Public technical colleges want a six-axis collaborative robot arm with a two-finger gripper for teaching machine loading, and they buy by framework tender. I expect 3,000 a year. It has to lift 5 kg in the fingers, on top of the gripper's own weight, reach 850 mm with the gripper pointing down, and turn each axis at 180°/s. It runs through whole lessons, so continuous ratings count. It should return to a point within 0.2 mm. The gripper must pinch with 235 N a finger, which our training fixtures are set for, take flat parts up to 75 mm wide, and also hold round stock of 50 to 70 mm. Base and wrists should turn at least 300° each way.

One technician has to lift the whole thing, so 25 kg at most. The bench cabinets take four M8 bolts on a 128 mm square. Some colleges have carts with four M8 and two 8 mm dowels on a 132 mm circle, and it must fit those too. The tool face is ISO 9409-1-50-4-M6. The arm needs IP54; IP40 will do for the gripper. Our control box stands 6 m of cable away and gives 48 V, 15 A steady, and 24 V, 2 A for tools, with about 200 W in ordinary use. Students stand next to it, so ISO 10218-1 applies, and if power fails the load may not sink more than 50 mm.

Tenders score spares and repair on site: a college technician must be able to swap a joint, and we want few kinds of spares. Aim for €7,000 in parts and labour, without the control box. We're a light-metal foundry and machine shop. Our gear hob cuts straight teeth only, and our biggest powder press is 60 tonnes.

---

**What the shoulder and wrist must hold**

The payload sits 160 mm beyond the tool face. With the arm stretched level it hangs 1.08 m from the shoulder: 425 + 392 mm of links and 260 mm from wrist 1 to the pads. The 5 kg alone ask 5 x 9.81 x 1.08 = 53 N m there. With the weight of arm and gripper I estimate 115 N m. At wrist 1 the payload asks 5 x 9.81 x 0.26 = 12.8 N m, and about 15 N m with what hangs there. These are holding loads, so they count against continuous ratings.

**Two sizes of joint, three of each**

Motors in the base with belts to the wrist would make a light arm, but a failed wrist drive would mean stripping it. I put motor, gear, brake and drive board into each joint, so a joint swaps as a unit.

One joint size would give the fewest spares. But a large joint weighs about 3.7 kg and a small one 1.2 kg. Three large ones in the wrist add 7.5 kg at about 0.85 m, some 62 N m, and the shoulder has no such reserve. The small joint's 14 N m can't carry the shoulder at all. So there are two sizes, 116 and 75 mm across, and 9,000 of each a year. Each is a T whose port is square to its output, so joints bolt to each other or to a tube.

**Gear and motor**

A planetary gear with 3 arc minutes of play would let the pads wander 0.9 mm at full stretch. I use hollow strain wave gears of 101:1 with crossed roller bearings. At 180°/s the motor turns at 30 x 101 = 3,030 rpm, under its unloaded 3,500 (large) or 3,800 (small).

The large motor gives 1.6 N m x 101 x 0.75 = 121 N m, so I rate the joint at 120, with 150 at peak. The small motor would give 0.3 x 101 x 0.75 = 22.7 N m, but its size 14 gear bears only 14 on average, so 14 is the rating and 28 the peak. An 18-bit encoder on each output reads steps of 0.03 mm at full stretch. Contact is sensed from motor current; six torque sensors would be six more units to pay for.

**Stopping when the power goes**

A sprung pin drops between the four arms of a star wheel on the motor shaft. From standstill, the most a joint can turn first is 90° / 101 = 0.9°. Shoulder, elbow and wrist 1 together then let the load sink about 31 mm. A rigid catch would shock the gear, so the wheel slips between two friction washers. At 225 N, 0.35 friction and 14.5 mm mean radius, the large joint slips at 231 N m, over the drive's 150 and under the gear's emergency limit of 369.

**Wires through the middle**

Slip rings would allow endless turning, but they wear and cost money in six places. The brief needs 300°, so power and bus wires run loose through a hollow axle and twist. In a wrist 255 mm of free wire takes a full turn each way, about 1,400° per metre. Large joints carry AWG16 for the 15 A. The wrists hang on AWG22 behind a 5 A fuse. The base cable has 2.5 mm² cores, which lose about 3% over 6 m. The gripper's 2 A at 24 V come by a separate cable strapped along the outside, since the tool connector gives only 0.6 A.

**Housings, tubes and seams**

Milled from solid, a large housing starts as a block of 4.8 kg, most of it swarf, 9,000 times a year. I cast it in A356 by gravity in a metal die, heat treat it to T6 and machine the seats. That asks for draft of 1.5° in the rear room and 2.5° in the pockets. The caps are moulded PC-ABS.

The links are extruded 6061 tube, turned outside and bonded on 16 mm spigots. Stiffness sets their size: the 5 kg bend the 86 mm upper tube, with its 3.3 mm wall, by 0.2 mm at the pads, while a brake catch at 231 N m gives only 17 MPa at its bored ends.

At each rotating output, ten screw heads pass through keyholes, the part twists home, and the screws are tightened through the seam. At 3.0 kN a screw and 0.15 friction, the large faces hold 225 N m. A split PTFE ring and a rubber ring close the seam.

**Fingers that pinch flat and wrap round**

Jaws on slides would pinch flat parts well but would touch round stock on two lines only. I use a linkage with a sprung knee in each finger. On flat work the knee stays shut and the pads close parallel over 85 mm. When round work stops the inner links, the knee opens and the fingertips curl.

The knee stays shut only if the pinch lies beyond the point where the lines through the pivots of inner link and outer finger cross. That point lies at most 22.7 mm beyond the link pin, so the pad runs from 24 to 42 mm.

A worm would need throated wheels, which our hob can't cut. A 6 x 1 mm lead screw draws a bronze nut with two straight racks instead, and each knuckle carries a toothed sector. At 235 N a knuckle needs 235 x 0.0569 = 13.4 N m, which is 581 N on its rack and 1,162 N on the screw. At 0.12 friction that takes about 0.6 N m from a motor with 0.35 continuous and 0.75 at peak. The screw locks itself, so the motor needs its peak only to close. The knuckles are sintered with their teeth, and I estimate 54 of the press's 60 tonnes.

**Bought parts and assembly**

Gears, motors, bearings, encoders, solenoids and the gripper's motor are bought. In each joint the stator is shrunk in first, then come gear and shaft, clutch, output flange, cooling plate and drive board. The arm is built upward from the base, and the gripper is tried on the bench and goes on with four screws. A separate plate carries the 128 mm bench pattern, and the base on top of it fits the carts directly. For service the caps come off and the wires unplug at both ends.

**Check against the brief**

*Payload:* missed at wrist 1 in its worst pose, about 15 N m against 14 continuous, though well within its 28 peak. The shoulder has about 115 of 120 and wrist 2 about 13.5 of 14, margins thin enough that both are to be tested. A full load held level at the wrist needs rests. To end that, the small joint needs a size 17 gear and a wider housing, so that its motor's 22.7 N m count; at over 0.2 kg more in each, the shoulder's last 5 N m are gone, so it needs a stronger motor too.

*Reach:* met, 912 mm to the tool axis with the gripper down. *Speed:* met by the motors' unloaded speeds, but missed when lowering a load, where the cap described below rules and needs your consent; under full load to be tested. *Return within 0.2 mm:* to be tested.

*Pinch of 235 N:* met at the motor's peak only. With the fingers pointing up under 5 kg, the pad's first millimetre may let the knee open, and a hard stop that doubles the weight adds over 2 mm to that, so the pad must start at 28 mm, not 24. *Flat parts:* met, 85 mm. *Round stock:* to be tested.

*Turning 300°:* met for the bare arm, at 360°. With the gripper's outside cable strapped on, missed: the wrists have about 90° each way, and the controller must be limited to suit. Whether its slack lets the base turn 300° is still to be worked out. To win the 300°, the tool board must feed the gripper its 2 A and pass on its commands, with wrist wires, fuse and connector worked out anew. The elbow meets the arm near 160°.

*Mass:* met, an estimated 20.6 kg. *Bench, carts and tool face:* met, by four M8 on a 128 mm square in the plate, four M8 and two 8 mm dowels on a 132 mm circle in the base, and four M6 on a 50 mm circle with a 63 mm spigot. *Supply:* met for 24 V, since the pinch takes 46 x (0.6 / 0.75)² = 29 W, or 1.2 A of the 2. Open for 48 V: the arm counts on 25 A for 3 s, and on your box to slow any move that asks for more, but you name only 15 A steady. Please confirm both, or all moves must be held to 15 A; the 200 W are to be tested. *IP54, IP40 and ISO 10218-1:* to be tested. *Sinking:* 31 mm by calculation from standstill, and up to 17 more while the shoulder's clutch slips by 0.9° x 115 / (231 - 115) = 0.9°. By the same sum the clutches of elbow and wrist 1 add about 5, with an estimated 50 N m of payload and arm against 231 and 15 N m against 41. That makes 53 mm, so it is missed as drawn, and a moving load has no room at all. Each star wheel needs six arms, not four, which cuts all of this by a third, to about 35 mm, to be tested. Missed if the power fails in a fast downward move: at 180°/s the 5 kg alone carry 5 x 3.4² / 2 = 29 J, and the slipping clutch lets the load run on over 200 mm while it takes that up. So the controller must cap the speed at which a load is lowered, at a value to be worked out and tested for the 50 mm.

*Joint swap:* met, but with special torque spanners, because the seams leave them only 4 and 3 mm of height. In the wrists a power plug must also come off its wires, since they pass the narrow axle without it. *Spares:* met, two kinds of joint.

*Cost:* not costed, which must be done against the €7,000 before release. Two joint designs, castings, extruded tube and current sensing serve it.

Two more weak spots: a brake catch at 231 N m slightly exceeds the 225 that a large coupling holds by friction, and the wires may twist more sharply inside the short axles than their average says, so they need an endurance test over the full turn each way. A coupling that slips can't turn back to its keyholes, because an M3 alignment screw through its rim stops it: the 6 N m too much put about 110 N on a screw that bears over 1,000. But at a friction of 0.1 instead of 0.15 it would get 81 N m and about 1,450 N, so a large coupling needs a second such screw, to halve that, and must then be tested under brake catches.

None of the changes named above is in the model that follows yet. Please hold its release until the star wheels, the lowering speed, the pads and the couplings are settled, because students stand beside the arm, and the wrist gear, the shoulder motor and the gripper's feed as well, because all three change the joints.

design.py (build123d, millimetres) builds the pieces and their assembly, and ends with product, the parts list, where each made piece names the folder of its shop programs. Its other words: bodies: what moves as one, the first standing still; joins: how the copies of a body hold; joints: a tree, each at 0 in the pose drawn; stops: copies that meet at the end of a range; loops: pins that close a linkage; couples: gears, screws, belts and cables; followers: pushed along until they touch; springs: their two ends; order: each copy with the way it comes from, and how far; show: about six seconds of the product at work; stands: false if it is held, hung or bolted down; mounted: what a wall, door or bench holds; yearly: how many are made in a year; spec: the ratings, loads, sizes and flows of such a product; drives: what moves each axis; tools: tool points with their payload; unit: two parts of one bought reducer or screw; harnesses: wires and cables with their ends, holds and runs, cut to length. Part 1 of 4:

FILE: design.py
"""Six-axis collaborative arm, 5 kg and 850 mm, with a two-finger gripper, on its mounting plate."""

import math
from collections import namedtuple
from functools import cache
from types import SimpleNamespace

from build123d import *


# Axes
SHOULDER_HEIGHT = 89.2
UPPER_ARM = 425
FOREARM = 392.25
WRIST_OFFSET = 109.15
TOOL_OFFSET = 82.3
POSE = (-145, -95, -87, -88, 90, -48)  # the controller's angles of J1 to J6

# The two joint sizes, (large, small). A joint's origin is where its axis (Z, toward the cap) crosses its port's (X).
JOINT_SIZES = dict(
    name=("Large", "Small"),
    r=(58, 37.5),  # barrel and port
    out=(67.2, 50),  # centre to output face
    port=(68.65, 44.65),  # centre to port face
    crotch=((0.5, 1), (3, 1.5)),  # blend of port into barrel, on the output's and on the cap's side
    cheek=(24, 16),  # the same blend at the flanks
    seam=(38.5, 25),
    slant=(21, 23),
    top=(62, 55),
    top_slant=(9, 2),
    cap_round=(10, 10),
    panel_w=(30, 20),
    screw=(4, 3),  # thread of the coupling, gear and flange screws
    coupling_r=(50, 31),
    coupling_screw_l=(16, 14),
    port_thread=(8.5, 5.8),
    keyhole_d=(8.8, 6.8),
    twist=(10, 8),
    spanner_gap=(4, 3),
    spanner_jaw=((2.6, 13, 2.6), (2, 10, 2)),  # of the torque spanner for the seam: thick, wide, and how far its tips pass the screw's axis
    coupling_torque=((1.2, 2.4), (0.5, 1)),  # N m, in two rounds
    hub_d=(90, 54),
    hub_h=(10, 7),
    hub_grip=(6, 5),  # flange under the heads of its screws
    dish_d=(60, 32),
    gear_d=(110, 70),  # strain wave gear, sizes 25 and 14
    gear_screws=((51, 12, 35), (32, 9, 25)),  # circle radius, count, length
    spline_d=(85, 50),
    spline_w=(10, 6),
    spline_screws=((38.5, 12, 25), (22, 8, 16)),
    cup_d=(62, 35),
    race_w=(19, 14),
    roller=(3.5, 2.4),  # half diagonal of a crossed roller
    seal=((95, 5), (57, 3.5)),  # outside, width
    brim_d=(92, 56),
    brim_t=(3.5, 2.5),
    end_plate_t=(4, 2.5),
    end_plate_pilot=(1.9, 1.5),  # reaches into the brim, and stays clear of the flexspline's diaphragm
    cam_bore=(27, 17),
    front_bearing=("6805", "6802"),
    rear_bearing=("6805", "6803"),
    rear_fit=(0.02, 0.015),  # of the rear bearing (C4) in the aluminium end plate: tight to 65 C, and under 0.01 free at 80 C
    preload=(130, 50),  # N on the shaft's bearings, over the wave generator's thrust of 120 and 40 N at peak torque
    axle_bearing=("F6703", "F6700"),
    stator_d=(85, 50),
    shrink_fit=(0.1, 0.07),  # of the stator; the housing grows away by half of it at 80 C
    stack=(16, 13),
    coil_ends=(5.5, 4),
    phase_r=(38, 21.4),  # where the motor's leads leave the coils
    amps=(12, 2.5),  # in the winding at the motor's rated torque
    rotor_d=(56, 26),
    rotor_bore=(24, 16),
    tail_d=(22, 14),  # motor shaft under the brake
    axle_d=(17, 10),
    axle_bore=(14, 8),
    axle_press=(0.07, 0.055),  # interference on diameter, turned into turned
    press=(0.04, 0.03),  # the same, of reamed hubs on the ground motor shaft
    brake_force=(225, 55),  # N on two linings at 0.35: the joint slips at 231 and 41 N m, over the drive's peak and under the gear's limit
    clip_lug=(4.4, 3.9),  # height of the lugs of the clutch's circlip (DIN 471)
    room_r=(53.5, 34),  # inside of the barrel behind the motor
    pocket_w=(7, 6),
    boss_d=(8.5, 6.5),
    rib_depth=(18, 9),
    window_w=(14, 10),
    post_r=(49, 30),
    post_angles=((45, 135, 225, 315), (60, 180, 300)),
    cap_posts=((20, 10, 10, 20), (10, 10, 10)),
    star_r=(25, 18),  # tips of the star wheel, and the brake pin's axis
    encoder_d=(30, 22),
    meanders=(5, 3),
    notch_r=(45, 27.5),  # floor of the wire notches in plates and board
    # The drive board's sockets: power and bus from the port (J1, J3) and from the axle (J2, J4), motor, brake, fused power for the wrists
    sockets=(dict(J1=(17, 25), J2=(-3, 38), J3=(16, 40), J4=(-19, 27), J5=(-22, -23.5), J8=(-15, -38), J9=(-15, 41)),
             dict(J1=(-2.5, 27), J2=(-2.5, 17), J3=(5, 27), J4=(-14, 20), J5=(-16.5, -16.5), J8=(-13.5, -24.5))),
    loft=(52, 46),  # level of the wire loops under the cap
    loft_turn=(((0.7, 30, -1), (0.35, 50, 2)), ((0.7, 35, -2), (0.6, 95, -2), (0.55, 150, 0), (0.3, 195, 3))),  # share of post_r, angle from the tie, rise
    leads=((76, 22, 34, 22), (60, 17, 22, 12)),  # free lengths for motor, brake, motor encoder and output encoder
    bundle=(4, 2.6),  # across the power and bus wires that feed a joint
    tails=(dict(J1=36, J2=39, J3=22, J4=22, J9=24), dict(J1=20, J2=35, J3=14, J4=27)),  # free lengths from the plugs to their ties
    side_sockets=((36, 40), (19, 26)),  # radii of J6 for the motor encoder and J7 for the output encoder
)
LARGE, SMALL = (SimpleNamespace(**{key: pair[k] for key, pair in JOINT_SIZES.items()}) for k in (0, 1))

# Common to both sizes
LEAD_IN = 0.4
BEARING_FIT = 0.01  # k5 on shafts, M6 in seats
RUBBER_FIT = 0.3  # interference on diameter of seals, grommets and bushes
SLIP = 0.04  # play on diameter of pilots and bonded seats
PILOT_H, LIP, LIP_GAP, PILOT_PLAY = 5, 2, 0.2, 0.1
RIM_H, RING_STEP, RING_T, RING_GRIP = 2.5, 1, 0.8, 0.75
SCARF_W, SCARF_ANGLE = 0.8, 45
DISH = 1.5
COUPLING_ANGLES = [side * a for side in (1, -1) for a in range(30, 180, 30)]
ALIGN_DEPTH, ALIGN_THREAD = 2.7, 5
GEAR_PLAY = 0.2
AXLE_HEAD, AXLE_LEDGE, AXLE_FLAT = 1.2, 1.2, 0.4
PRELOAD_GAP, PRELOAD_FREE, CLIP_PLAY = 0.8, 1.8, 0.05
CORE_DRAFT, POCKET_DRAFT, RIB_T, RIB_FILLET, FLOOR_T = 1.5, 2.5, 3, 1.5, 3.5
COVER_T, COOLER_T, STAR_T, TETHER_T, BOARD_T = 1.9, 3.04, 1.9, 0.46, 1.6
LOWER_POST, SPACER_H, UPPER_POST, POST_AF, POST_HOLE, POST_THREAD = 12, 3, 10, 5.5, 3.2, 7
STAR_HEIGHT, BRAKE_FLANGE, BRAKE_FLAT, CLUTCH_PLAY, DISC_T = 3, 2.3, 0.8, 0.2, 0.6
LINING_W, LINING_T, WASHER_T, BRAKE_SPRING_GAP = 3, 0.8, 0.76, 2.5
CLIP_GAP, CLIP_EYE, CLIP_LUG_W, CLIP_TAPER = 1.5, 2, 4, 0.6
STAR_ARMS, STAR_ARM_W = 4, 5
PIN_D, PIN_HEAD, PIN_STEM, PIN_STROKE, PIN_CLEAR = 4, 6, 2.5, 3, 0.8
GUIDE_D, GUIDE_FLANGE_D, GUIDE_FLANGE_T, GUIDE_SPIGOT, GUIDE_SEAT = 8, 16, 1.5, 3, 1
SPRING_D, SPRING_WIRE, SPRING_FITTED, SPRING_FREE = 5.4, 0.4, 3.6, 7.6
SOLENOID, SOLENOID_SCREWS, PLUNGER_D, PLUNGER_PLAY = (16, 12, 16), 6, 5, 0.2
SOLENOID_VOLTS, SOLENOID_OHMS = 12, 100  # pulled in by a pulse of the full 48 V, and then chopped down to its own voltage
READER, READER_ANGLE, PHASE_ANGLE, ENCODER_ANGLE, NOTCH_W = (12, 13, 3.5), 333, 201, 158, 7
ENCODER_H, ENCODER_GRIP = 6, 0.06  # the six sprung jaws of its hub pull off the axle, whose flat gives the zero again
TETHER_HALF, MEANDER_PITCH, MEANDER_SLOT, TETHER_ARM = 30, 3.5, 1.4, 3
PAD_T = 2.5  # squeezed to 2 by the power transistors
CAP_WALL, CAP_DRAFT, CAP_LAP, BEAD, BEAD_H, PANEL_T, CAP_POCKET_D, POCKET_BLEND = 2, 1.5, 1.5, 1.8, 3.4, 0.7, 6.6, 1.2
CAP_PLAY = 0.7  # a side, under the skirt: 0.4 for the casting, 0.15 for the moulding and 0.07 for the coat
GASKET_T, GASKET_SQUEEZE, GASKET_W = 2, 0.65, 3.2  # closed-cell foam, on the housing's faced rim

# Mounting plate and base
PLATE, PLATE_T, PLATE_HOLES = (152, 152), 19, (128, 128)
PLATE_THREAD, PLATE_DOWEL, PLATE_EDGE = 14, 10, 0.5
BASE_D, BASE_RIM, BASE_SLOPE, BASE_SEAT = 149, 6.5, 13, 8
BASE_BOLT_R, BASE_HOLE, BASE_NOTCH, BASE_FLARE, BASE_DOWEL = 66, 8.5, 15, 30, 8
BASE_ROOM_D, BASE_FLOOR = 88, 3.5
GLAND_Z, GLAND_NOTCH, GLAND_AF, GLAND_CORNERS, FEED_D = 9.5, 30, 17, 18.8, 8
EARTH_SPOTS, EARTH_LUG = ((-26, 28), (-26, -28)), 0.8  # for the earth core and for the bus pair's screen
BASE_PLUGS, WIRE_CLIP_AT, WIRE_CLIP_ARM, WIRE_CLIP_W, WIRE_CLIP_T = (0, 22, 7.8), (28, 0), 7.5, 6.5, 1

# Tubes and elbow piece
UPPER_D, UPPER_BORE, UPPER_SOCKET, UPPER_RIM, UPPER_COLLAR, UPPER_EDGE = 86, 79.4, 81, 4, 2, 1.5
FORE_D, FORE_BORE, FORE_SOCKET, FORE_COLLAR = 75, 69.8, 71, 1.5
SPIGOT, SPIGOT_WALL, BOND = 16, 4, 0.1
TUBE_PIN, TUBE_PIN_L, TUBE_PIN_ANGLES = 4, 6, (90, 270)  # flush dowels that clock each spigot in its tube
LOCK_SCREWS = ((0, 6.5), (0, 12.5), (180, 6.5))  # angle, distance from the forearm tube's end
LOCK_HOLE = 3.1
WRIST_FLANGE_BORE = 46
ELBOW_TOP, ELBOW_END, ELBOW_NECK, ELBOW_SWELL, ELBOW_WALL = 46, 61, 38, 6, 4.5

# Tool flange, ISO 9409-1-50-4-M6
TOOL_SPIGOT_D, TOOL_SPIGOT_H, TOOL_RECESS_D, TOOL_RECESS = 63, 6.5, 31.5, 6.2
TOOL_BOLT_R, TOOL_THREAD, TOOL_DOWEL, TOOL_COUNTERSINK = 25, 9.2, 6, 7
TOOL_ROOM_D, TOOL_ROOM, TOOL_BOARD_D, TOOL_BOARD_SCREWS = 52, 18.5, 50, 20.5
TOOL_RELIEF, TOOL_RELIEF_W, TOOL_RELIEF_SPAN = 0.8, 10, 136
TOOL_SOCKETS = dict(J1=(-8, 12), J2=(-17, 6), J3=(9, 0))  # power, bus and tool signals
POWER_PEGS, POWER_PEG_D = ((0, -7.18), (-2.5, -7.18)), 1.7  # of the Nano-Fit socket 105313
TOOL_TIE, TOOL_TIE_ANGLE, TIE_HOLE, TIE_SPAN = (0, -11.5), 15, 3.2, 6.2
CONNECTOR_DEPTH, CONNECTOR_FLAT, CONNECTOR_FLAT_W = 13.5, 35.5, 13
CONNECTOR_THREAD, CONNECTOR_CAP_D, CONNECTOR_CAP_TOP, CONNECTOR_CAP_FLUTES = (2.5, 9), 10.5, 11, 12

# Gripper, from the tool face; its fingers spread along X
ADAPTER_LAP, ADAPTER_T, ADAPTER_RIM = 3, 11, 1.5
ADAPTER_GRIP, ADAPTER_BORE = 4.3, 36
GRIPPER_D, GRIPPER_PILOT, GRIPPER_BORE = 75, 71, 50
WAIST, FLANK_R, SLAB_Z, SLAB_W, PALM_Z, PALM_W = 30, 15, 50, 28, 85, 30
SLOT_W, SLOT_FLOOR = 14, 56.5
CASE_L, CASE_FLOOR, CASE_R = 57, 46.5, 5  # the greased gear case
PALM_T, PALM_REACH, PALM_LIP, PALM_SCREWS, PALM_THREAD, PALM_PAD = 5, 29, 77.5, (21, 20), 6, (14, 26, 2)
BODY_SCREWS, BODY_SCREW_Z = (25, 56), 25
KNUCKLE_AT, LINK_AT = (30.6, 66), (12.7, 72.5)
KNUCKLE, KNUCKLE_W, HUB_R, LINK_W, LINK_T, SIDE_PLAY = 36, 12, 9, 11, 4.8, 0.2
FINGER, FINGER_FORK, HEEL = 44, 22, 5.5
PIVOT_D, RUNNING, TIGHT = 5, 0.03, 0.02
PIVOT_BUSH_D, PIVOT_BUSH_L, PIVOT_BUSH_FIT, STUB_L, STUB_CLEAR = 6, 7, 0.05, 12, 0.4
TIP_L, TIP_BACK, TIP_T, TIP_FORK = 42, 5.6, 7, 5
GRIP_PAD = (18, 22, 2)  # flush with the fingertip's end, and wholly beyond the equilibrium line
LINK_OPEN, LINK_DRAWN, LINK_SHUT = 48.8, 75, 95.2  # 85 mm stroke
KNEE_OPEN, TIP_CURL, KNEE_SLOT, KNEE_FLOOR = 27.5, 73.2, 7, 5
COIL_WIRE, COIL_D, COIL_TURNS, COIL_PITCH, COIL_PRELOAD, LEG_L, LEG_HOLE = 1, 6.8, 4.75, 1.1, 35, 11, 1.5
MODULE, WHEEL_TEETH, SECTOR_TEETH, BACKLASH = 1, 46, 7, 0.1
NUT_W, NUT_PLAY, SCREW_D = 22, 0.1, 6
DRIVE_D, DRIVE_L, DRIVE_FACE, NOSE_D, NOSE_L, DRIVE_SCREWS, DRIVE_GRIP = 49, 29, 37, 22, 9, 16, 5
DRIVE_BAY, DRIVE_SOCKET = (14, 7), 10  # the driver's plug bay, wide and high, and its socket's distance from the axis
CABLE_D, BUSH_W, BUSH_L, BUSH_KEY, BUSH_KEY_R = 5, 7, 14, 10, 30
STRAP_W, STRAP_T, SADDLE, SADDLE_TIE = 4.8, 1.2, (12, 16), 3.6
UPPER_STRAP, FORE_STRAPS = (298, 10), ((285, -100), (72, -110))  # distance along the link, angle of the saddle
UPPER_HEAD, FORE_HEAD = 90, -70  # angle from a strap's saddle to its head, which on the forearm lies outside the wrist's sweep

# Wiring
BASE_LENGTH, CHAIN_LENGTHS = 235, (270, 485, 715, 255, 255, 255)  # from tie to tie, from each joint onward
BASE_TAILS, FEED_TAILS, PAIR_D = (48, 50), (39, 25), 1.4
TIE_W, TIE_T, TIE_HEIGHT, TIE_BORE = 2.5, 0.8, 5.5, 6.3
TOOL_TAILS, TOOL_LOOP = (14, 25), [(13, -9, -12.5), (18, 3, -11), (9, 14, -9.5), (-3, 11, -9), (-3, 3, -8)]
FEED_AMPS, FEED_PEAK = 15, 25  # steady, and for 3 s; a large joint draws 12 A at its rated torque and full speed
WRIST_FUSE, CHAIN_AMPS = 5, (FEED_AMPS, FEED_AMPS, 4.7, 3.3, 1.8, 0.4)  # from each joint onward; a wrist draws 1.45 A at its rated torque and full speed
TOOL_PINS = ("AI2", "AI3", "DI1", "DI0", "+24V", "DO1", "DO0", "GND")
CABLE_LENGTHS, SPARE_R = (700, 147, 195, 568, 1600), 22
WRIST_LOOP = [[-565, -205, 429], [-588, -283, 427], [-561, -382, 428], [-472, -423, 454], [-422, -414, 490], [-378, -350, 544], [-335, -245, 568]]
ELBOW_LOOP = [[-10, -40, 555], [60, 10, 492], [84, 55, 436], [50, 100, 397], [3, 115, 408], [-40, 125, 432], [-90, 150, 455], [-128, 140, 440]]
CABLE_TAIL, CABLE_END = [[-118, 150, 280], [-75, 205, 170]], [-10, 380, 3]
SLACK_AT, SLACK_R, SLACK_TURNS = (-48, 280, 60), 57, 3  # the hank behind the base

# Standard parts
PITCH = {2: 0.4, 2.5: 0.45, 3: 0.5, 4: 0.7, 5: 0.8, 6: 1, 8: 1.25}
CLEARANCE = {2: 2.2, 2.5: 2.7, 3: 3.4, 4: 4.5, 5: 5.5, 6: 6.6, 8: 9}
HEAD_D = {2: 3.8, 2.5: 4.5, 3: 5.5, 4: 7, 5: 8.5, 6: 10, 8: 13}
BUTTON_D = {3: 5.7, 6: 10.5}
KEY = {2: 1.5, 2.5: 2, 3: 2.5, 4: 3, 5: 4, 6: 5, 8: 6}
HEXAGON = {3: (5.5, 2, 0.5), 4: (7, 2.8, 0.8)}  # across flats, head, washer
BEARINGS = {"6802": (15, 24, 5), "6803": (17, 26, 5), "6805": (25, 37, 7), "F6700": (10, 15, 4), "F6703": (17, 23, 4)}
Clip = namedtuple("Clip", "t wall groove_d groove_w land")  # a retaining ring, its groove, and the least metal beyond that
SHAFT_CLIPS = {17: Clip(1, 1.7, 16.2, 1.1, 1.2), 18: Clip(1.2, 2.4, 17, 1.3, 1.5), 25: Clip(1.2, 2.2, 23.9, 1.3, 1.7), 26: Clip(1.2, 3.1, 24.9, 1.3, 1.7)}  # DIN 471
BORE_CLIPS = {26: Clip(1.2, 2.4, 27.2, 1.3, 1.8), 37: Clip(1.5, 3.3, 39, 1.6, 3)}  # DIN 472
PAN_D, PAN_H, LOBES = 5.6, 2.4, (2.8, 2.05, 1.2)  # ISO 14583 M3, and its T10 socket: over the lobes, between them, deep


def sin(angle):
    return math.sin(math.radians(angle))


def cos(angle):
    return math.cos(math.radians(angle))


def tan(angle):
    return math.tan(math.radians(angle))


def polar(r, angle):
    return r * cos(angle), r * sin(angle)


def circle_of(r, count):
    """Evenly spaced places that straddle +X."""
    return [polar(r, (k + 0.5) * 360 / count) for k in range(count)]


# Levels along a joint's axis, from the output to the cap, and its hole patterns
for j in (LARGE, SMALL):
    j.face = -j.out
    j.rim_top = j.face + RIM_H + RING_STEP
    j.mouth = j.rim_top + j.spanner_gap
    j.ring_r = j.r - 2 * RING_T
    j.ring_w = j.spanner_gap + 2 * RING_STEP
    j.pilot_r = j.r - LIP - PILOT_PLAY / 2
    j.gear_face = j.face + j.hub_h
    j.race = j.gear_face + j.spline_w
    j.brim = j.race + j.race_w
    j.end_plate = j.brim + j.brim_t
    j.seat = j.end_plate + j.end_plate_t
    j.front_z = j.gear_face - 0.5 - BEARINGS[j.front_bearing][2]
    j.rear_z = j.seat - 2 - BEARINGS[j.rear_bearing][2]
    j.shaft_clip, j.bore_clip = SHAFT_CLIPS[BEARINGS[j.rear_bearing][0]], BORE_CLIPS[BEARINGS[j.rear_bearing][1]]
    j.bore_clip_z = j.rear_z - CLIP_PLAY - j.bore_clip.t
    j.shaft_clip_top = j.rear_z + BEARINGS[j.rear_bearing][2] + CLIP_PLAY + j.shaft_clip.t
    j.cam_top = j.race + 2
    j.stator_seat = j.stator_d - j.shrink_fit
    j.iron = j.seat + j.coil_ends + 1
    j.iron_top = j.iron + j.stack
    j.deck = j.iron_top + j.coil_ends + 1
    j.star = j.deck + STAR_HEIGHT
    j.linings = (j.star - LINING_T, j.star + STAR_T)
    j.washer = j.linings[0] - WASHER_T
    j.sleeve_r = j.tail_d / 2 + 2
    j.clutch_bore = 2 * j.sleeve_r + CLUTCH_PLAY
    j.brake_clip = SHAFT_CLIPS[2 * j.sleeve_r]
    j.clip = j.washer - BRAKE_SPRING_GAP - j.brake_clip.t
    j.brake = j.clip - j.brake_clip.land
    j.disc = j.linings[1] + LINING_T + BRAKE_FLANGE
    j.shaft_end = j.disc + 1.6
    j.cooler = j.deck + COVER_T + LOWER_POST
    j.cooler_top = j.cooler + COOLER_T
    j.board = j.cooler_top + SPACER_H
    j.board_top = j.board + BOARD_T
    j.tether = j.board_top + UPPER_POST
    j.axle_end = j.tether + 1
    j.disc_r = j.star_r - GUIDE_D / 2 - 0.5
    j.reader_r = j.disc_r + 2
    j.wire_r = j.room_r - 0.3 - j.pocket_w / 2
    j.pin_at = (0, -j.star_r)
    j.posts = [polar(j.post_r, a) for a in j.post_angles]
    j.coupling_spots = [polar(j.coupling_r, a) for a in COUPLING_ANGLES]
    j.gear_spots = circle_of(*j.gear_screws[:2])
    j.spline_spots = circle_of(*j.spline_screws[:2])
    j.solenoid_spots = [(side * SOLENOID_SCREWS, -j.star_r) for side in (1, -1)]
    j.reader_spots = [tuple(Vector(j.reader_r + 2.5, side * 4).rotate(Axis.Z, READER_ANGLE))[:2] for side in (1, -1)]
    j.encoder_spots = [(0, side * (j.encoder_d / 2 - 2.2)) for side in (1, -1)]
    j.port_face = Plane((j.port, 0, 0), x_dir=(0, 0, 1), z_dir=(1, 0, 0))
    j.bridge = (j.sockets["J5"][0], j.sockets["J5"][1] + j.r * 0.3)  # middle of the power stage
    j.pad = (round(j.r * 0.39), round(j.r * 0.32))

PIN_TIP = LARGE.star + STAR_T + PIN_CLEAR - LARGE.cooler
BASE_H = SHOULDER_HEIGHT - LARGE.out
BASE_BOLTS = circle_of(BASE_BOLT_R, 4)
BASE_DOWELS = circle_of(BASE_BOLT_R, 2)
CLIP_SPOT = (WIRE_CLIP_AT[0], WIRE_CLIP_AT[1] - WIRE_CLIP_ARM)
UPPER_L = UPPER_ARM - 2 * (LARGE.port + UPPER_RIM + UPPER_COLLAR)
ELBOW_FACE = LARGE.port + SMALL.out + SMALL.port - WRIST_OFFSET
ELBOW_SHOULDER = Plane((ELBOW_END, 0, 0), x_dir=(0, 0, 1), z_dir=(1, 0, 0)).location
WRIST_COLLAR = RIM_H + SMALL.ring_w + FORE_COLLAR
FORE_L = FOREARM - ELBOW_END - SMALL.port - WRIST_COLLAR
TOOL_L = TOOL_OFFSET - SMALL.out
TOOL_BOLTS = circle_of(TOOL_BOLT_R, 4)
BODY_SPOTS = [(u * BODY_SCREWS[0] / 2, v * BODY_SCREWS[1] / 2) for u in (1, -1) for v in (1, -1)]
LINK_L = math.hypot(KNUCKLE, FINGER)
KNUCKLE_BEND = math.degrees(math.atan2(FINGER, KNUCKLE))
TIP_EYE = (KNUCKLE_AT[0] - LINK_AT[0], KNUCKLE_AT[1] - LINK_AT[1])
WHEEL_R = MODULE * WHEEL_TEETH / 2
RACK_X = KNUCKLE_AT[0] - WHEEL_R
RACK_PITCH = math.pi * MODULE
NUT_FEED = -math.radians(WHEEL_R)  # mm for a degree of the knuckles
LINK_MID = (LINK_OPEN + LINK_SHUT) / 2
NUT_L = 2 * (PALM_Z - KNUCKLE_AT[1] - NUT_FEED * (LINK_OPEN - LINK_MID))  # at full opening it stops against the palm cover
SECTOR_TURN = 180 + KNUCKLE_BEND - LINK_MID
PALM_SPOTS = [(u * PALM_SCREWS[0] / 2, v * PALM_SCREWS[1] / 2) for u in (1, -1) for v in (1, -1)]
DRIVE_SPOTS = [(DRIVE_SCREWS, 0), (-DRIVE_SCREWS, 0)]
LEG_TIPS = [(-LEG_L, COIL_D / 2, COIL_TURNS * COIL_PITCH / 2), (-COIL_D / 2, LEG_L, -COIL_TURNS * COIL_PITCH / 2)]  # in the knuckle, in the outer finger

UP = (Align.CENTER, Align.CENTER, Align.MIN)
DOWN = (Align.CENTER, Align.CENTER, Align.MAX)


# Features

def top_at(z):
    return Plane.XY.offset(z)


def underside_at(z):
    return Plane((0, 0, z), x_dir=(1, 0, 0), z_dir=(0, 0, -1))


def flank_at(r, angle, z):
    return Plane((*polar(r, angle), z), x_dir=(0, 0, 1), z_dir=(*polar(1, angle), 0))


def slanted(z, angle):
    return Plane((0, 0, z), x_dir=(cos(angle), 0, sin(angle)), z_dir=(-sin(angle), 0, cos(angle)))


def chamfered(corners):
    """The (r, z) points of a profile; a third number chamfers that corner."""
    points = []
    for before, (r, z, *size), after in zip(corners[-1:] + corners, corners, corners[1:] + corners[:1]):
        for other in (before, after) if size else ():
            share = size[0] / math.dist((r, z), other[:2])
            points.append((r + (other[0] - r) * share, z + (other[1] - z) * share))
        points += [] if size else [(r, z)]
    return points


def turn(corners, mode=Mode.ADD):
    with BuildSketch(Plane.XZ) as half:
        Polygon(*chamfered(corners), align=None)
    revolve(half.sketch, Axis.Z, mode=mode)


def ring(bore, outside, z0, z1, mode=Mode.ADD):
    turn([(bore / 2, z0), (outside / 2, z0), (outside / 2, z1), (bore / 2, z1)], mode)


def drill(face, spots, d, depth):
    with Locations(face), Locations(*spots):
        Cylinder(d / 2, depth, align=DOWN, mode=Mode.SUBTRACT)


def tap_drill(size):
    return round(size - PITCH[size], 2) if size < 8 else 6.8


def core_depth(size, depth):
    return depth + 1.6 * PITCH[size]


def tap(face, spots, size, depth):
    drill(face, spots, size, depth)
    drill(face, spots, tap_drill(size), core_depth(size, depth))


def ream(face, spots, d, depth):
    drill(face, spots, d, depth)
    drill(face, spots, round(d - 0.2, 1), depth + 0.8)


def groove_profile(clip, r, z):
    """A retaining ring's groove in a shaft or bore of that radius, from z upward."""
    return [(r, z), (clip.groove_d / 2, z), (clip.groove_d / 2, z + clip.groove_w), (r, z + clip.groove_w)]


def socket_profile(j, z):
    """From the outside of a coupling's lip to the floor on which the flange seats."""
    return [(j.r, z - LIP_GAP, 0.3), (j.r - LIP, z - LIP_GAP, LEAD_IN), (j.r - LIP, z - PILOT_H)]


def socket_holes(j, face):
    tap(face.offset(-PILOT_H), j.coupling_spots, j.screw, j.port_thread)
    drill(face.location * flank_at(j.r + 1, 0, -ALIGN_DEPTH).location, [(0, 0)], POST_HOLE, LIP + 1.5)


def cut_socket(j, face):
    with BuildPart() as recess:
        turn([(0, 2), (j.r - LIP + LEAD_IN, 2), (j.r - LIP + LEAD_IN, -LIP_GAP), (j.r - LIP, -LIP_GAP - LEAD_IN), (j.r - LIP, -PILOT_H), (0, -PILOT_H)])
    add(face.location * recess.part, mode=Mode.SUBTRACT)
    socket_holes(j, face)


def pilot_profile(j, z):
    return [(j.pilot_r, z - PILOT_H, LEAD_IN), (j.pilot_r, z), (j.r, z, 0.3)]


def rim_profile(j, z):
    """Pilot, bright rim and the step on which the slide ring runs."""
    return [*pilot_profile(j, z), (j.r, z + RIM_H), (j.ring_r, z + RIM_H), (j.ring_r, z + RIM_H + RING_STEP)]


def keyholes(j, z):
    with BuildSketch(top_at(z - PILOT_H)) as slots:
        for a in COUPLING_ANGLES:
            bar(polar(j.coupling_r, a), polar(j.coupling_r, a + j.twist), CLEARANCE[j.screw])
            with Locations(polar(j.coupling_r, a + j.twist)):
                Circle(j.keyhole_d / 2)
    extrude(slots.sketch, PILOT_H + RIM_H + RING_STEP, mode=Mode.SUBTRACT)
    alignment_thread(j, z)


def alignment_thread(j, z):
    tap(flank_at(j.pilot_r, 0, z - ALIGN_DEPTH), [(0, 0)], 3, ALIGN_THREAD)


def spigot_profile(socket, z):
    """The spigot for a tube's socket, from the shoulder at z."""
    return [((socket - BOND) / 2, z), ((socket - BOND) / 2, z + SPIGOT, 1)]


def tube_pins(d, z):
    """Where the dowels of a spigot with its shoulder at z meet a diameter."""
    return [flank_at(d / 2, angle, z + SPIGOT / 2) for angle in TUBE_PIN_ANGLES]


def flats(r, z0, z1, count):
    """Cuts flats at r from the axis, the first toward +X."""
    with Locations((0, 0, z0)), PolarLocations(r, count):
        Box(r, 2 * r, z1 - z0, align=(Align.MIN, Align.CENTER, Align.MIN), mode=Mode.SUBTRACT)


def bar(a, b, width, mode=Mode.ADD):
    """A round-ended bar between two centres, in the current sketch."""
    SlotCenterPoint(((a[0] + b[0]) / 2, (a[1] + b[1]) / 2), b, width, mode=mode)


def round_corners(sketch, radius, near=lambda corner: True):
    """Fillets the sharp corners of a sketch's outline."""
    edges = sketch.faces()[0].outer_wire().order_edges()
    sharp = [a @ 1 for a, b in zip(edges, edges[1:] + edges[:1]) if (a % 1).get_angle(b % 0) > 5]
    fillet([v for v in sketch.vertices() if near(v) and any((Vector(v) - p).length < 1e-4 for p in sharp)], radius)


# Joint housing

def tee(j, low, high, reach):
    """Barrel and port of one diameter, flowing into each other: tight at the crotches, broad at the flanks."""
    r, c, (under, over) = j.r, j.cheek, j.crotch
    with BuildPart() as barrel:
        with BuildSketch(top_at(low)):
            Circle(r)
        extrude(amount=high - low)
        with BuildSketch(Plane.XZ):
            Polygon((0, -c), (2 * r, c - 2 * (r + under)), (2 * r, 2 * (r + over) - c), (0, c), align=None)
        extrude(amount=2 * r, both=True, mode=Mode.SUBTRACT)
    with BuildPart() as port:
        with BuildSketch(Plane.YZ):
            Circle(r)
        extrude(amount=reach)
        with BuildSketch(Plane.XZ):
            Polygon((c, 0), (c + 4 * (r + under - c), -4 * r), (c + 4 * (r + over - c), 4 * r), align=None)
        extrude(amount=2 * r, both=True, mode=Mode.INTERSECT)
    faces = [face for part, axis in ((barrel, Axis.Z), (port, Axis.X)) for kind in (GeomType.CYLINDER, axis) for face in part.faces().filter_by(kind)]
    for y in (-r, r):
        flank = [Edge.make_line((0, y, -c), (0, y, c))]
        for way, blend in ((-1, under), (1, over)):
            crotch = [(r + blend, way * r), (r, way * r), (r, way * (r + blend))]
            cheek = [(c, y, 0), (0, y, 0), (0, y, way * c)]
            faces.append(Face.make_bezier_surface([[(x, 0, z) for x, z in crotch], [(x, y, z) for x, z in crotch], cheek], [[1] * 3, [cos(45)] * 3, [1] * 3]))
            flank.append(Edge.make_bezier(*cheek))
        faces.append(Face(Wire(flank)))
    return Solid(Shell(faces)).fix()


def stator_lip(j, stock=0):
    """The cast ledge on which the stator stops."""
    return [(j.stator_d / 2 - 1.7, j.iron_top), (j.stator_d / 2 - 1.95 - stock * tan(POCKET_DRAFT), j.deck + stock)]


def rear_room(j, stock=0):
    """The room for brake and boards, with pockets between the screw bosses round the stator."""
    count, deck = j.gear_screws[1], j.deck + stock
    span = 360 / count - math.degrees((j.boss_d + j.pocket_w - 1) / j.wire_r)
    with BuildPart() as room:
        turn([(0, deck), *((j.room_r + (z - j.deck) * tan(CORE_DRAFT), z) for z in (deck, j.top + 5)), (0, j.top + 5)])
        with BuildSketch(top_at(deck)):
            with BuildLine(mode=Mode.PRIVATE):
                arc = CenterArc((0, 0), j.wire_r, -span / 2, span)
            with PolarLocations(0, count):
                SlotArc(arc, j.pocket_w + 2 * stock * tan(POCKET_DRAFT))
        extrude(amount=j.seat + FLOOR_T - deck, taper=POCKET_DRAFT)
    return room.part


def port_room(j, stock=0):
    """The pockets between the port's radial ribs, and the wires' window."""
    floor, flare = j.port_face.offset(stock - PILOT_H), stock * tan(POCKET_DRAFT)
    with BuildSketch() as pockets:
        Circle(j.r - 2 * LIP)
        for angle, width in [(0, j.window_w + 2 * RIB_T), *((a, RIB_T) for a in (*COUPLING_ANGLES, 180))]:
            bar((0, 0), polar(j.r, angle), width, Mode.SUBTRACT)
        for x, y in j.coupling_spots:
            bar((x, y), (2 * x, 2 * y), j.boss_d, Mode.SUBTRACT)
    rounded = [Face(face.outer_wire().offset_2d(-RIB_FILLET, Kind.INTERSECTION).offset_2d(RIB_FILLET + flare)) for face in pockets.faces() if face.area > j.r]
    with BuildPart() as room:
        for pocket in rounded:
            extrude(floor * pocket, j.rib_depth + stock, dir=(-1, 0, 0), taper=POCKET_DRAFT)
        Cylinder(j.r - 0.5, 4 * j.r, rotation=(0, 0, 180), mode=Mode.SUBTRACT)
        with BuildSketch(floor):
            bar((0, 0), (j.deck + j.window_w, 0), j.window_w + 2 * flare)
        extrude(amount=j.wire_r - floor.origin.X, taper=POCKET_DRAFT)
    return room.part


def make_housing(j):
    skin, rooms = tee(j, j.mouth, j.top + 10, j.port - LIP_GAP), [rear_room(j), port_room(j)]
    gear, stator = j.gear_d / 2 + GEAR_PLAY, j.stator_seat / 2
    with BuildPart() as housing:
        add(skin)
        split(bisect_by=slanted(j.seam, j.slant), keep=Keep.BOTTOM)
        for room in rooms:
            add(room, mode=Mode.SUBTRACT)
        turn([(0, j.mouth), (gear + 0.3, j.mouth), (gear, j.mouth + 0.3), (gear, j.seat), (stator, j.seat, LEAD_IN), (stator, j.iron_top),
              *stator_lip(j), (0, j.deck)], Mode.SUBTRACT)
        ring(2 * j.ring_r, 2 * j.r + 2, j.mouth, j.mouth + RING_STEP, Mode.SUBTRACT)
        tap(underside_at(j.seat), j.gear_spots, j.screw, 2.4 * j.screw)
        tap(top_at(j.deck), j.posts, 3, POST_THREAD)
        cut_socket(j, j.port_face)
    return housing.part


# Cap, gasket and seam rings

def cap_seats(j):
    """Angle and level of each post's top, on which the cap is screwed."""
    return [(angle, j.tether + TETHER_T + post) for angle, post in zip(j.post_angles, j.cap_posts)]


def cap_dome(j, inset):
    """The cap's outside, or a face that lies inset under it, with the screw pockets."""
    foot = j.r + 0.2 - inset + (j.seam - j.r * tan(j.slant)) * tan(CAP_DRAFT)
    with BuildPart() as dome:
        Cone(foot, foot - 2 * j.top * tan(CAP_DRAFT), 2 * j.top, align=UP)
        split(bisect_by=slanted(j.top, j.top_slant).offset(-inset), keep=Keep.BOTTOM)
        fillet(dome.faces().sort_by(Axis.Z)[-1].edges(), j.cap_round - inset)
        skin = dome.part.shell()
        for angle, z in cap_seats(j):
            with BuildSketch(top_at(z + CAP_WALL - inset)):
                bar(polar(j.post_r, angle), polar(j.r + 5, angle), CAP_POCKET_D + 1.5 * inset)
            extrude(amount=15, taper=-3, mode=Mode.SUBTRACT)
        if inset == 0:
            mouths = [edge for face in dome.faces() if skin.distance_to(face.center()) > 0.1 for edge in face.edges() if skin.distance_to(edge @ 0.5) < 0.01]
            fillet(mouths, POCKET_BLEND)
    return dome.part


def cap_band(j, rows):
    """A band along the slanted seam through rows of (height over the seam, radius)."""
    with BuildPart() as band:
        for rise, r in rows:
            with BuildSketch(slanted(j.seam + rise, j.slant)):
                Ellipse(r / cos(j.slant), r)
        loft(ruled=True)
    return band.part


def cap_outside(j):
    dome, raised = cap_dome(j, 0), cap_dome(j, -PANEL_T)
    bead = cap_band(j, [(-CAP_LAP - 1, j.r + BEAD + 0.1), (BEAD_H - 0.6, j.r + BEAD), (BEAD_H, j.r + BEAD - 0.5), (BEAD_H + 0.8, j.r - 1.6)])
    panel_top = j.top - j.r * tan(j.top_slant) - j.cap_round - 5
    with BuildPart() as cap:
        with BuildSketch(Plane.YZ):
            Polygon((-j.panel_w / 2 - 2, 0), (j.panel_w / 2 + 2, 0), (j.panel_w / 2, panel_top), (-j.panel_w / 2, panel_top), align=None)
        extrude(amount=-2 * j.r)
        add(raised, mode=Mode.INTERSECT)
        add(dome)
        add(bead)
    return cap.part


def cap_inside(j):
    land = (GASKET_T - GASKET_SQUEEZE) / cos(j.slant)
    rooms = cap_dome(j, CAP_WALL), cap_band(j, [(-CAP_LAP - 1, j.r + CAP_PLAY + 0.1), (land, j.r + CAP_PLAY - 0.05)])
    with BuildPart() as inside:
        add(rooms)
    return inside.part


def make_cap(j):
    outside, inside = cap_outside(j), cap_inside(j)
    with BuildPart() as cap:
        add(outside)
        split(bisect_by=slanted(j.seam - CAP_LAP, j.slant), keep=Keep.TOP)
        add(inside, mode=Mode.SUBTRACT)
        for angle, z in cap_seats(j):
            drill(top_at(z + CAP_WALL), [polar(j.post_r, angle)], CLEARANCE[3], CAP_WALL)
    return cap.part


def make_gasket(j):
    with BuildPart() as gasket:
        with BuildSketch():
            Ellipse(j.r / cos(j.slant), j.r)
            Ellipse((j.r - GASKET_W) / cos(j.slant), j.r - GASKET_W, mode=Mode.SUBTRACT)
        extrude(amount=GASKET_T)
    return gasket.part


def slide_ring_profile(j):
    return [(j.ring_r, 0), (j.ring_r + RING_T, 0), (j.ring_r + RING_T, j.ring_w - 0.1), (j.ring_r, j.ring_w - 0.1)]


def make_slide_ring(j):
    """Split on a slant, so that it opens over the housing and the flat ring can draw it down on both steps."""
    with BuildPart() as band:
        turn(slide_ring_profile(j))
        with Locations(flank_at(j.ring_r, 0, j.ring_w / 2)):
            Box(3 * j.ring_w, SCARF_W, 4 * RING_T, rotation=(0, 0, SCARF_ANGLE), mode=Mode.SUBTRACT)
    return band.part


def make_flat_ring(j):
    """As moulded. It fills the seam from shoulder to shoulder, and its two lips, 1.5 under the slide ring's size, press that down on the steps."""
    bore, lip, w = j.r - RING_T, j.r - RING_T - RING_GRIP, j.ring_w
    with BuildPart() as band:
        turn([(bore, 0), (j.r + 0.1, 0), (j.r + 0.1, w), (bore, w), (lip, w - RING_STEP / 2), (bore, w - RING_STEP), (bore, RING_STEP), (lip, RING_STEP / 2)])
    return band.part


# Turned pieces of a joint

def output_flange_profile(j):
    floor, seat, dish = j.front_z - PRELOAD_GAP, (BEARINGS[j.front_bearing][1] + RUNNING) / 2, j.face - PILOT_H + DISH
    head, hole = j.axle_d / 2 + AXLE_HEAD, j.axle_d / 2 + 0.1
    return [(head, dish, 0.3), (j.dish_d / 2 - DISH, dish), (j.dish_d / 2, j.face - PILOT_H), *rim_profile(j, j.face),
            (j.hub_d / 2, j.rim_top), (j.hub_d / 2, j.gear_face + 2, LEAD_IN), ((j.spline_d + SLIP) / 2, j.gear_face + 2, LEAD_IN),
            ((j.spline_d + SLIP) / 2, j.gear_face), (seat, j.gear_face, LEAD_IN), (seat, floor), (hole, floor),
            (hole, floor - AXLE_LEDGE), (head, floor - AXLE_LEDGE)]


def make_output_flange(j):
    with BuildPart() as flange:
        turn(output_flange_profile(j))
        keyholes(j, j.face)
        drill(underside_at(j.face - PILOT_H), j.spline_spots, HEAD_D[j.screw] + 0.5, PILOT_H + j.hub_h - j.hub_grip)
        drill(top_at(j.gear_face), j.spline_spots, CLEARANCE[j.screw], j.hub_grip)
    return flange.part


def axle_profile(j):
    foot, ledge = j.face - PILOT_H + DISH, j.front_z - PRELOAD_GAP - AXLE_LEDGE
    head, r = j.axle_d / 2 + AXLE_HEAD + j.axle_press / 2, j.axle_d / 2
    return [(j.axle_bore / 2, foot, 1), (head, foot), (head, ledge, 0.3), (r, ledge), (r, j.axle_end, 0.3), (j.axle_bore / 2, j.axle_end, 0.3)]


def make_axle(j):
    with BuildPart() as axle:
        turn(axle_profile(j))
        flats(j.axle_d / 2 - AXLE_FLAT, j.tether - ENCODER_H - 1, j.axle_end, 1)
    return axle.part


def end_plate_profile(j):
    """Holds the motor shaft's locating bearing between a lip and a retaining ring."""
    seat, spigot, pilot = (BEARINGS[j.rear_bearing][1] - j.rear_fit) / 2, (j.stator_seat - SLIP) / 2, (j.brim_d - SLIP) / 2
    boss, foot = j.bore_clip.groove_d / 2 + 2, j.bore_clip_z - j.bore_clip.land
    return [(seat, foot, LEAD_IN), (boss, foot, LEAD_IN), (boss, j.end_plate - j.end_plate_pilot), (pilot, j.end_plate - j.end_plate_pilot, 0.3),
            (pilot, j.end_plate), (j.gear_d / 2, j.end_plate, 0.3), (j.gear_d / 2, j.seat, LEAD_IN), (spigot, j.seat), (spigot, j.seat + 2, LEAD_IN),
            (spigot - 1.5, j.seat + 2), (spigot - 1.5, j.seat), (seat - 1.5, j.seat), (seat - 1.5, j.seat - 2), (seat, j.seat - 2),
            *groove_profile(j.bore_clip, seat, j.bore_clip_z)[::-1]]


def make_end_plate(j):
    with BuildPart() as plate:
        turn(end_plate_profile(j))
        drill(top_at(j.seat), j.gear_spots, CLEARANCE[j.screw], j.end_plate_t)
    return plate.part


def shaft_seats(j):
    """The motor shaft's steps from the gear's end: (diameter, from, to, ground)."""
    front, rear = BEARINGS[j.front_bearing], BEARINGS[j.rear_bearing]
    return [(front[0] + BEARING_FIT, j.front_z, j.front_z + front[2], True), (j.cam_bore + j.press, j.front_z + front[2], j.cam_top, True),
            (rear[0] * 1.15, j.cam_top, j.rear_z, False), (rear[0] + BEARING_FIT, j.rear_z, j.iron - 1, True),
            (j.rotor_bore - SLIP, j.iron - 1, j.brake, False), (j.tail_d + j.press, j.brake, j.shaft_end, True)]


def shaft_profile(j, stock=0):
    corners = [(j.axle_d / 2 + 0.5, j.front_z)]
    for k, (d, z0, z1, ground) in enumerate(shaft_seats(j)):
        r, edge = d / 2 + stock * ground, 0.3 + stock * ground
        groove = groove_profile(j.shaft_clip, r, j.shaft_clip_top - j.shaft_clip.groove_w) if z0 == j.rear_z else []
        corners += [(r, z0, edge) if k < 2 else (r, z0), *groove, (r, z1, edge) if k > 2 else (r, z1)]
    return corners + [(j.axle_d / 2 + 0.5, j.shaft_end)]


def make_motor_shaft(j):
    with BuildPart() as shaft:
        turn(shaft_profile(j))
    return shaft.part


def brake_hub_profile(j):
    """The flange carries the code disc on one face and backs the slip clutch with the other; a ring in the groove takes the spring's thrust."""
    bore, sleeve, flange, face = j.tail_d / 2, j.sleeve_r - SLIP / 2, j.sleeve_r + LINING_W, j.disc - BRAKE_FLANGE
    return [(bore, j.brake, 0.3), (sleeve, j.brake, 0.3), *groove_profile(j.brake_clip, sleeve, j.clip), (sleeve, face), (flange, face), (flange, j.disc, 0.3),
            (sleeve, j.disc), (sleeve, j.shaft_end, 0.3), (bore, j.shaft_end)]


def make_brake_hub(j):
    with BuildPart() as hub:
        turn(brake_hub_profile(j))
        flats(j.sleeve_r - BRAKE_FLAT, j.brake, j.star - LINING_T / 2, 2)
    return hub.part


def pin_guide_profile():
    """From the cooling plate's underside. It guides the brake pin by its head, close over the star wheel, and by its shank."""
    r, spigot, head, flange = GUIDE_D / 2, (GUIDE_D - SLIP) / 2, PIN_HEAD / 2, GUIDE_FLANGE_D / 2
    return [(head, PIN_TIP), (r, PIN_TIP, 0.3), (r, -GUIDE_FLANGE_T), (flange, -GUIDE_FLANGE_T), (flange, 0), (spigot, 0), (spigot, GUIDE_SPIGOT, 0.3),
            (PIN_D / 2, GUIDE_SPIGOT), (PIN_D / 2, GUIDE_SEAT), (head - 0.1, GUIDE_SEAT), (head - 0.1, 0), (head, 0)]


def make_pin_guide():
    with BuildPart() as guide:
        turn(pin_guide_profile())
        drill(top_at(0), [(SOLENOID_SCREWS, 0), (-SOLENOID_SCREWS, 0)], CLEARANCE[2], GUIDE_FLANGE_T)
    return guide.part


def brake_pin_profile(stock=0):
    """From the cooling plate's underside, with the solenoid pulled in."""
    r, head, stem = (PIN_D - SLIP) / 2 + stock, (PIN_HEAD - SLIP) / 2 + stock, (PIN_STEM - 2 * SLIP) / 2
    seat, shoulder = GUIDE_SEAT - SPRING_FITTED, COOLER_T + PIN_STROKE + 0.5
    return [(0, PIN_TIP), (head, PIN_TIP, 0.3 + stock), (head, seat), (r, seat), (r, shoulder, 0.3 + stock), (stem, shoulder), (stem, shoulder + 4, 0.3), (0, shoulder + 4)]


def make_brake_pin():
    with BuildPart() as pin:
        turn(brake_pin_profile())
    return pin.part


def make_brake_spring():
    # Drawn as the room that its coils fill
    with BuildPart() as spring:
        ring(SPRING_D - 2 * SPRING_WIRE, SPRING_D, 0, SPRING_FITTED)
    return spring.part

# Flat pieces of a joint

def make_star_wheel(j):
    with BuildPart() as star:
        with BuildSketch() as outline:
            Circle(j.sleeve_r + 4.5)
            with PolarLocations(0, STAR_ARMS, 180 / STAR_ARMS):
                bar((0, 0), (j.star_r + 1 - STAR_ARM_W / 2, 0), STAR_ARM_W)
            round_corners(outline, 1.5)
            Circle(j.clutch_bore / 2, mode=Mode.SUBTRACT)
        extrude(amount=STAR_T)
    return star.part


def make_pressure_washer(j):
    """Driven by the hub's two flats, so that the clutch slips on its linings only."""
    with BuildPart() as washer:
        with BuildSketch(mode=Mode.PRIVATE) as hole:
            Circle(j.clutch_bore / 2)
            Rectangle(j.clutch_bore - 2 * BRAKE_FLAT, 3 * j.sleeve_r, mode=Mode.INTERSECT)
        Cylinder(j.sleeve_r + LINING_W, WASHER_T, align=UP)
        extrude(hole.sketch, WASHER_T, mode=Mode.SUBTRACT)
    return washer.part


def notched_disc(j, r, notches):
    """A disc with the port's wire notch and others of (angle, floor, width)."""
    with BuildSketch() as disc:
        Circle(r)
        for angle, floor, width in [(0, j.notch_r - 1, j.window_w + 2), *notches]:
            with PolarLocations(floor + r / 2, 1, angle):
                Rectangle(r, width, mode=Mode.SUBTRACT)
        round_corners(disc, 1.6)
    return disc.sketch


def lead_notches(j):
    return [(PHASE_ANGLE, j.notch_r, NOTCH_W + 1), (READER_ANGLE, j.notch_r, NOTCH_W)]


def make_motor_cover(j):
    outline = notched_disc(j, j.room_r - 0.5, [(PHASE_ANGLE, j.phase_r - 3, NOTCH_W + 1)])
    with BuildPart() as cover:
        extrude(outline, COVER_T)
        drill(top_at(COVER_T), [(0, 0)], 2 * j.sleeve_r + 9, COVER_T)
        drill(top_at(COVER_T), j.posts, POST_HOLE, COVER_T)
    return cover.part


def cooler_outline(j):
    return notched_disc(j, j.room_r - 0.2, lead_notches(j))


def make_cooling_plate(j):
    outline, face = cooler_outline(j), top_at(COOLER_T)
    with BuildPart() as plate:
        extrude(outline, COOLER_T)
        drill(face, [(0, 0)], BEARINGS[j.axle_bearing][1] - BEARING_FIT, COOLER_T)
        drill(face, j.posts, POST_HOLE, COOLER_T)
        drill(face, [j.pin_at], GUIDE_D, COOLER_T)
        drill(face, j.solenoid_spots, CLEARANCE[2], COOLER_T)
        drill(face, j.reader_spots, 2, COOLER_T)
    return plate.part


def make_thermal_pad(j):
    with BuildPart() as pad:
        with BuildSketch():
            RectangleRounded(*j.pad, 1)
        extrude(amount=PAD_T)
    return pad.part


def make_drive_board(j):
    outline = notched_disc(j, j.room_r - 0.1, [*lead_notches(j), (270, j.star_r - SOLENOID[1] / 2 - 0.8, SOLENOID[0] + 1.6)])
    with BuildPart() as board:
        extrude(outline, BOARD_T)
        drill(top_at(BOARD_T), [(0, 0)], j.axle_d + 2, BOARD_T)
        drill(top_at(BOARD_T), j.posts, POST_HOLE, BOARD_T)
    return board.part


def make_tether(j):
    """The slotted plate that keeps the output encoder from turning and lets it float on the axle."""
    hub = j.encoder_d / 2 + 0.5
    band = hub + j.meanders * MEANDER_PITCH - 0.5
    with BuildPart() as tether:
        with BuildSketch() as outline:
            with PolarLocations(0, 2):
                Polygon((0, 0), polar(2 * band, -TETHER_HALF), polar(2 * band, TETHER_HALF), align=None)
            Circle(band + 1.7, mode=Mode.INTERSECT)
            for k in range(j.meanders):
                r, way = hub + 0.1 + MEANDER_SLOT / 2 + k * MEANDER_PITCH - (0.1 if k == 0 else 0), (-1) ** k
                with BuildLine(mode=Mode.PRIVATE):
                    arc = CenterArc((0, 0), r, way * (math.degrees(TETHER_ARM / r) - TETHER_HALF), way * 2 * TETHER_HALF)
                with PolarLocations(0, 2):
                    SlotArc(arc, MEANDER_SLOT, mode=Mode.SUBTRACT)
            Circle(hub + 0.1)
            for angle in j.post_angles:
                middle = round(angle / 180) * 180
                root = middle + max(-1, min(1, angle - middle)) * (TETHER_HALF - 10)
                bar(polar(band, root), polar(j.post_r, angle), TETHER_ARM - 0.2)
            with Locations(*j.posts):
                Circle(3.3)
                Circle(POST_HOLE / 2, mode=Mode.SUBTRACT)
            Circle(j.axle_d / 2 + 0.6, mode=Mode.SUBTRACT)
            with Locations(*j.encoder_spots):
                Circle(CLEARANCE[2] / 2, mode=Mode.SUBTRACT)
        extrude(amount=TETHER_T)
    return tether.part


# Bought units of a joint

def race_profile(j, play):
    """The turning ring's outside with its crossed rollers, or, with play, the fixed ring's raceway."""
    r, z = j.spline_d / 2 + play, (j.race + j.seal[1] + j.brim) / 2
    return [(r, z - j.roller - 1), (r + j.roller + 1, z), (r, z + j.roller + 1)]


def make_outer_race(j):
    with BuildPart() as race:
        turn([(j.seal[0] / 2, j.race), (j.gear_d / 2, j.race, 0.3), (j.gear_d / 2, j.brim), (j.spline_d / 2 + 2, j.brim), (j.spline_d / 2 + 0.04, j.brim - 0.5),
              *race_profile(j, 0.04)[::-1], (j.spline_d / 2 + 0.04, j.race + j.seal[1]), (j.seal[0] / 2, j.race + j.seal[1])])
        drill(top_at(j.brim), j.gear_spots, CLEARANCE[j.screw], j.race_w)
    return race.part


def make_inner_race(j):
    with BuildPart() as race:
        turn([(j.cup_d / 2 + 2, j.race), (j.spline_d / 2, j.race), *race_profile(j, 0), (j.spline_d / 2, j.brim - 1), (j.cup_d / 2 + 2, j.brim - 1)])
        drill(underside_at(j.race), j.spline_spots, j.screw, 0.6 * j.race_w)
    return race.part


def make_toothed_ring(j):
    with BuildPart() as spline:
        turn([(j.cup_d / 2 + 0.85, j.gear_face), (j.spline_d / 2, j.gear_face, 0.3), (j.spline_d / 2, j.race), (j.cup_d / 2 + 0.85, j.race)])
        drill(top_at(j.race), j.spline_spots, CLEARANCE[j.screw], j.spline_w)
    return spline.part


def make_flexspline(j):
    r, brim = j.cup_d / 2, j.brim_d / 2
    with BuildPart() as hat:
        turn([(r, j.gear_face + 0.5), (r + 0.8, j.gear_face + 0.5), (r + 0.8, j.race), (r + 0.4, j.race + 1), (r + 0.4, j.brim), (j.gear_d / 2, j.brim),
              (j.gear_d / 2, j.end_plate), (brim + 0.8, j.end_plate), (brim + 0.8, j.end_plate - 1.2), (brim, j.end_plate - 1.2), (brim, j.brim + 0.4), (r, j.brim + 0.4)])
        drill(top_at(j.end_plate), j.gear_spots, CLEARANCE[j.screw], j.brim_t)
    return hat.part


def make_wave_generator(j):
    bore, r, foot = j.cam_bore / 2, j.cup_d / 2 - 0.05, j.gear_face + 0.7
    with BuildPart() as cam:
        turn([(bore, foot), (r, foot), (r, j.race), (bore + 3, j.race), (bore + 3, j.cam_top), (bore, j.cam_top, 0.3)])
        for z in (foot, j.race - 1):
            ring(1.6 * r, 1.85 * r, z, z + 1, Mode.SUBTRACT)
    return cam.part


def make_stator(j):
    with BuildPart() as iron:
        turn([(j.rotor_d / 2 + 0.5, j.iron), (j.stator_d / 2, j.iron), (j.stator_d / 2, j.iron_top, 0.3), (j.rotor_d / 2 + 0.5, j.iron_top)])
    return iron.part


def make_coil_ends(j):
    """The heads of the stator's 18 coils, on one side of the iron."""
    inner, outer = j.rotor_d / 2 + 1.5, j.stator_d / 2 - 2.8
    with BuildPart() as coils:
        turn([(inner, 0), (outer, 0), (outer, j.coil_ends, 0.5), (inner, j.coil_ends, 1.2)])
        with Locations((0, 0, 1)), PolarLocations(outer, 18, 10):
            Box(outer, 0.8, j.coil_ends, align=UP, mode=Mode.SUBTRACT)
    return coils.part


def make_rotor(j):
    with BuildPart() as rotor:
        ring(j.rotor_bore, j.rotor_d - 5, j.iron - 1, j.iron_top + 1)
        ring(j.rotor_d - 5, j.rotor_d, j.iron, j.iron_top)
    return rotor.part


def make_output_seal(j):
    r, outside, width = j.spline_d / 2, j.seal[0] + RUBBER_FIT, j.seal[1]
    with BuildPart() as seal:
        turn([(r + 0.8, 0), (outside / 2, 0), (outside / 2, width), (outside / 2 - 1, width), (outside / 2 - 1, 1), (r + 1.6, 1), (r + 1, width - 0.5), (r - 0.15, width - 1)])
    return seal.part


def make_bearing_ring(kind, outer):
    bore, outside, width = BEARINGS[kind]
    parting = bore + 0.32 * (outside - bore)
    with BuildPart() as bearing:
        seat, inside = (outside / 2, parting / 2 + 0.05) if outer else (bore / 2, parting / 2)
        balls = [(inside, width / 2 + 0.8), (inside + 0.8, width / 2), (inside, width / 2 - 0.8)]
        turn([(inside, 0), (seat, 0, 0.3), (seat, width, 0.3), (inside, width), *balls])
        if outer and kind.startswith("F"):
            ring(outside - 1, outside + 1.5, width - 0.8, width)
    return bearing.part


def make_wave_spring(bore, outside, height):
    # Drawn as the room that it fills when fitted
    with BuildPart() as spring:
        ring(bore, outside, 0, height)
    return spring.part


def make_friction_washer(j):
    with BuildPart() as lining:
        ring(j.clutch_bore, 2 * (j.sleeve_r + LINING_W), 0, LINING_T)
    return lining.part


def make_retaining_ring(j):
    """Circlip to DIN 471, as it sits in its groove."""
    r, outward = j.brake_clip.groove_d / 2, (Align.MIN, Align.CENTER)
    with BuildPart() as clip:
        with BuildSketch():
            Circle(r + j.clip_lug)
            Rectangle(2 * r, 2 * CLIP_LUG_W + CLIP_GAP, align=outward, mode=Mode.INTERSECT)
            with Locations((-CLIP_TAPER, 0)):
                Circle(r + j.brake_clip.wall - CLIP_TAPER)
            Circle(r, mode=Mode.SUBTRACT)
            Rectangle(2 * r, CLIP_GAP, align=outward, mode=Mode.SUBTRACT)
            with Locations((r + j.clip_lug / 2 - 0.3, 0)), GridLocations(0, CLIP_LUG_W + CLIP_GAP, 1, 2):
                Circle(CLIP_EYE / 2, mode=Mode.SUBTRACT)
        extrude(amount=j.brake_clip.t)
    return clip.part


def make_spiral_ring(clip, side):
    """A retaining ring without lugs, which stands outward (1) or inward (-1) from its groove."""
    # Its two turns are drawn as one
    with BuildPart() as spiral:
        ring(*sorted((clip.groove_d, clip.groove_d + 2 * side * clip.wall)), 0, clip.t)
        Box(clip.groove_d, CLIP_GAP, clip.t, align=(Align.MIN, Align.CENTER, Align.MIN), mode=Mode.SUBTRACT)
    return spiral.part


def make_o_ring(j):
    with BuildPart() as cord:
        Torus(j.brim_d / 2 + 0.5, 0.5)
    return cord.part


def make_encoder_disc(j):
    with BuildPart() as disc:
        ring(2 * j.sleeve_r, 2 * j.disc_r, 0, DISC_T)
    return disc.part


def make_reader():
    with BuildPart() as reader:
        Box(*READER, align=DOWN)
        with Locations((-4, 0, -READER[2])):
            Box(3, 4, 0.8, align=DOWN)
        drill(top_at(0), [(2.5, 4), (2.5, -4)], CLEARANCE[2], READER[2])
    return reader.part


def magnet_ring_profile(j, play):
    r = j.axle_d / 2 + play
    return [(r + 1.5, -ENCODER_H), (r + 1.5, -ENCODER_H + 0.6 - play), (r + 4.5, -ENCODER_H + 0.6 - play), (r + 4.5, -ENCODER_H + 1.6 + play),
            (r + 1.5, -ENCODER_H + 1.6 + play), (r + 1.5, -0.2 + 4 * play)]


def make_output_encoder(j):
    with BuildPart() as encoder:
        turn([(j.encoder_d / 2, -ENCODER_H), (j.encoder_d / 2, 0), *magnet_ring_profile(j, 0.05)[::-1]])
        drill(top_at(0), j.encoder_spots, 2, 4.1)
    return encoder.part


def make_magnet_ring(j):
    with BuildPart() as hub:
        turn([((j.axle_d - ENCODER_GRIP) / 2, -0.2), ((j.axle_d + SLIP) / 2, -2), ((j.axle_d + SLIP) / 2, -ENCODER_H, 0.3), *magnet_ring_profile(j, 0)])
        with Locations((j.axle_d / 2, 0, 0.3 - ENCODER_H)):
            Box(2 * AXLE_FLAT, j.axle_d / 3, ENCODER_H - 0.5, align=UP)
        with PolarLocations(0, 3, 30, 180):
            Box(j.encoder_d, 0.8, ENCODER_H - 2, align=DOWN, mode=Mode.SUBTRACT)
    return hub.part


def make_solenoid():
    with BuildPart() as frame:
        Box(*SOLENOID, align=UP)
        fillet(frame.edges().filter_by(Axis.Y), 1)
        with Locations((0, SOLENOID[1] / 2, SOLENOID[2] / 2), (0, -SOLENOID[1] / 2, SOLENOID[2] / 2)):
            Box(SOLENOID[0] - 3, 2, SOLENOID[2] - 5, mode=Mode.SUBTRACT)
        drill(underside_at(0), [(0, 0)], PLUNGER_D + PLUNGER_PLAY, SOLENOID[2] - 4)
        drill(underside_at(0), [(0, 0)], 2 + PLUNGER_PLAY, SOLENOID[2])
        drill(underside_at(0), [(SOLENOID_SCREWS, 0), (-SOLENOID_SCREWS, 0)], 2, 4)
    return frame.part
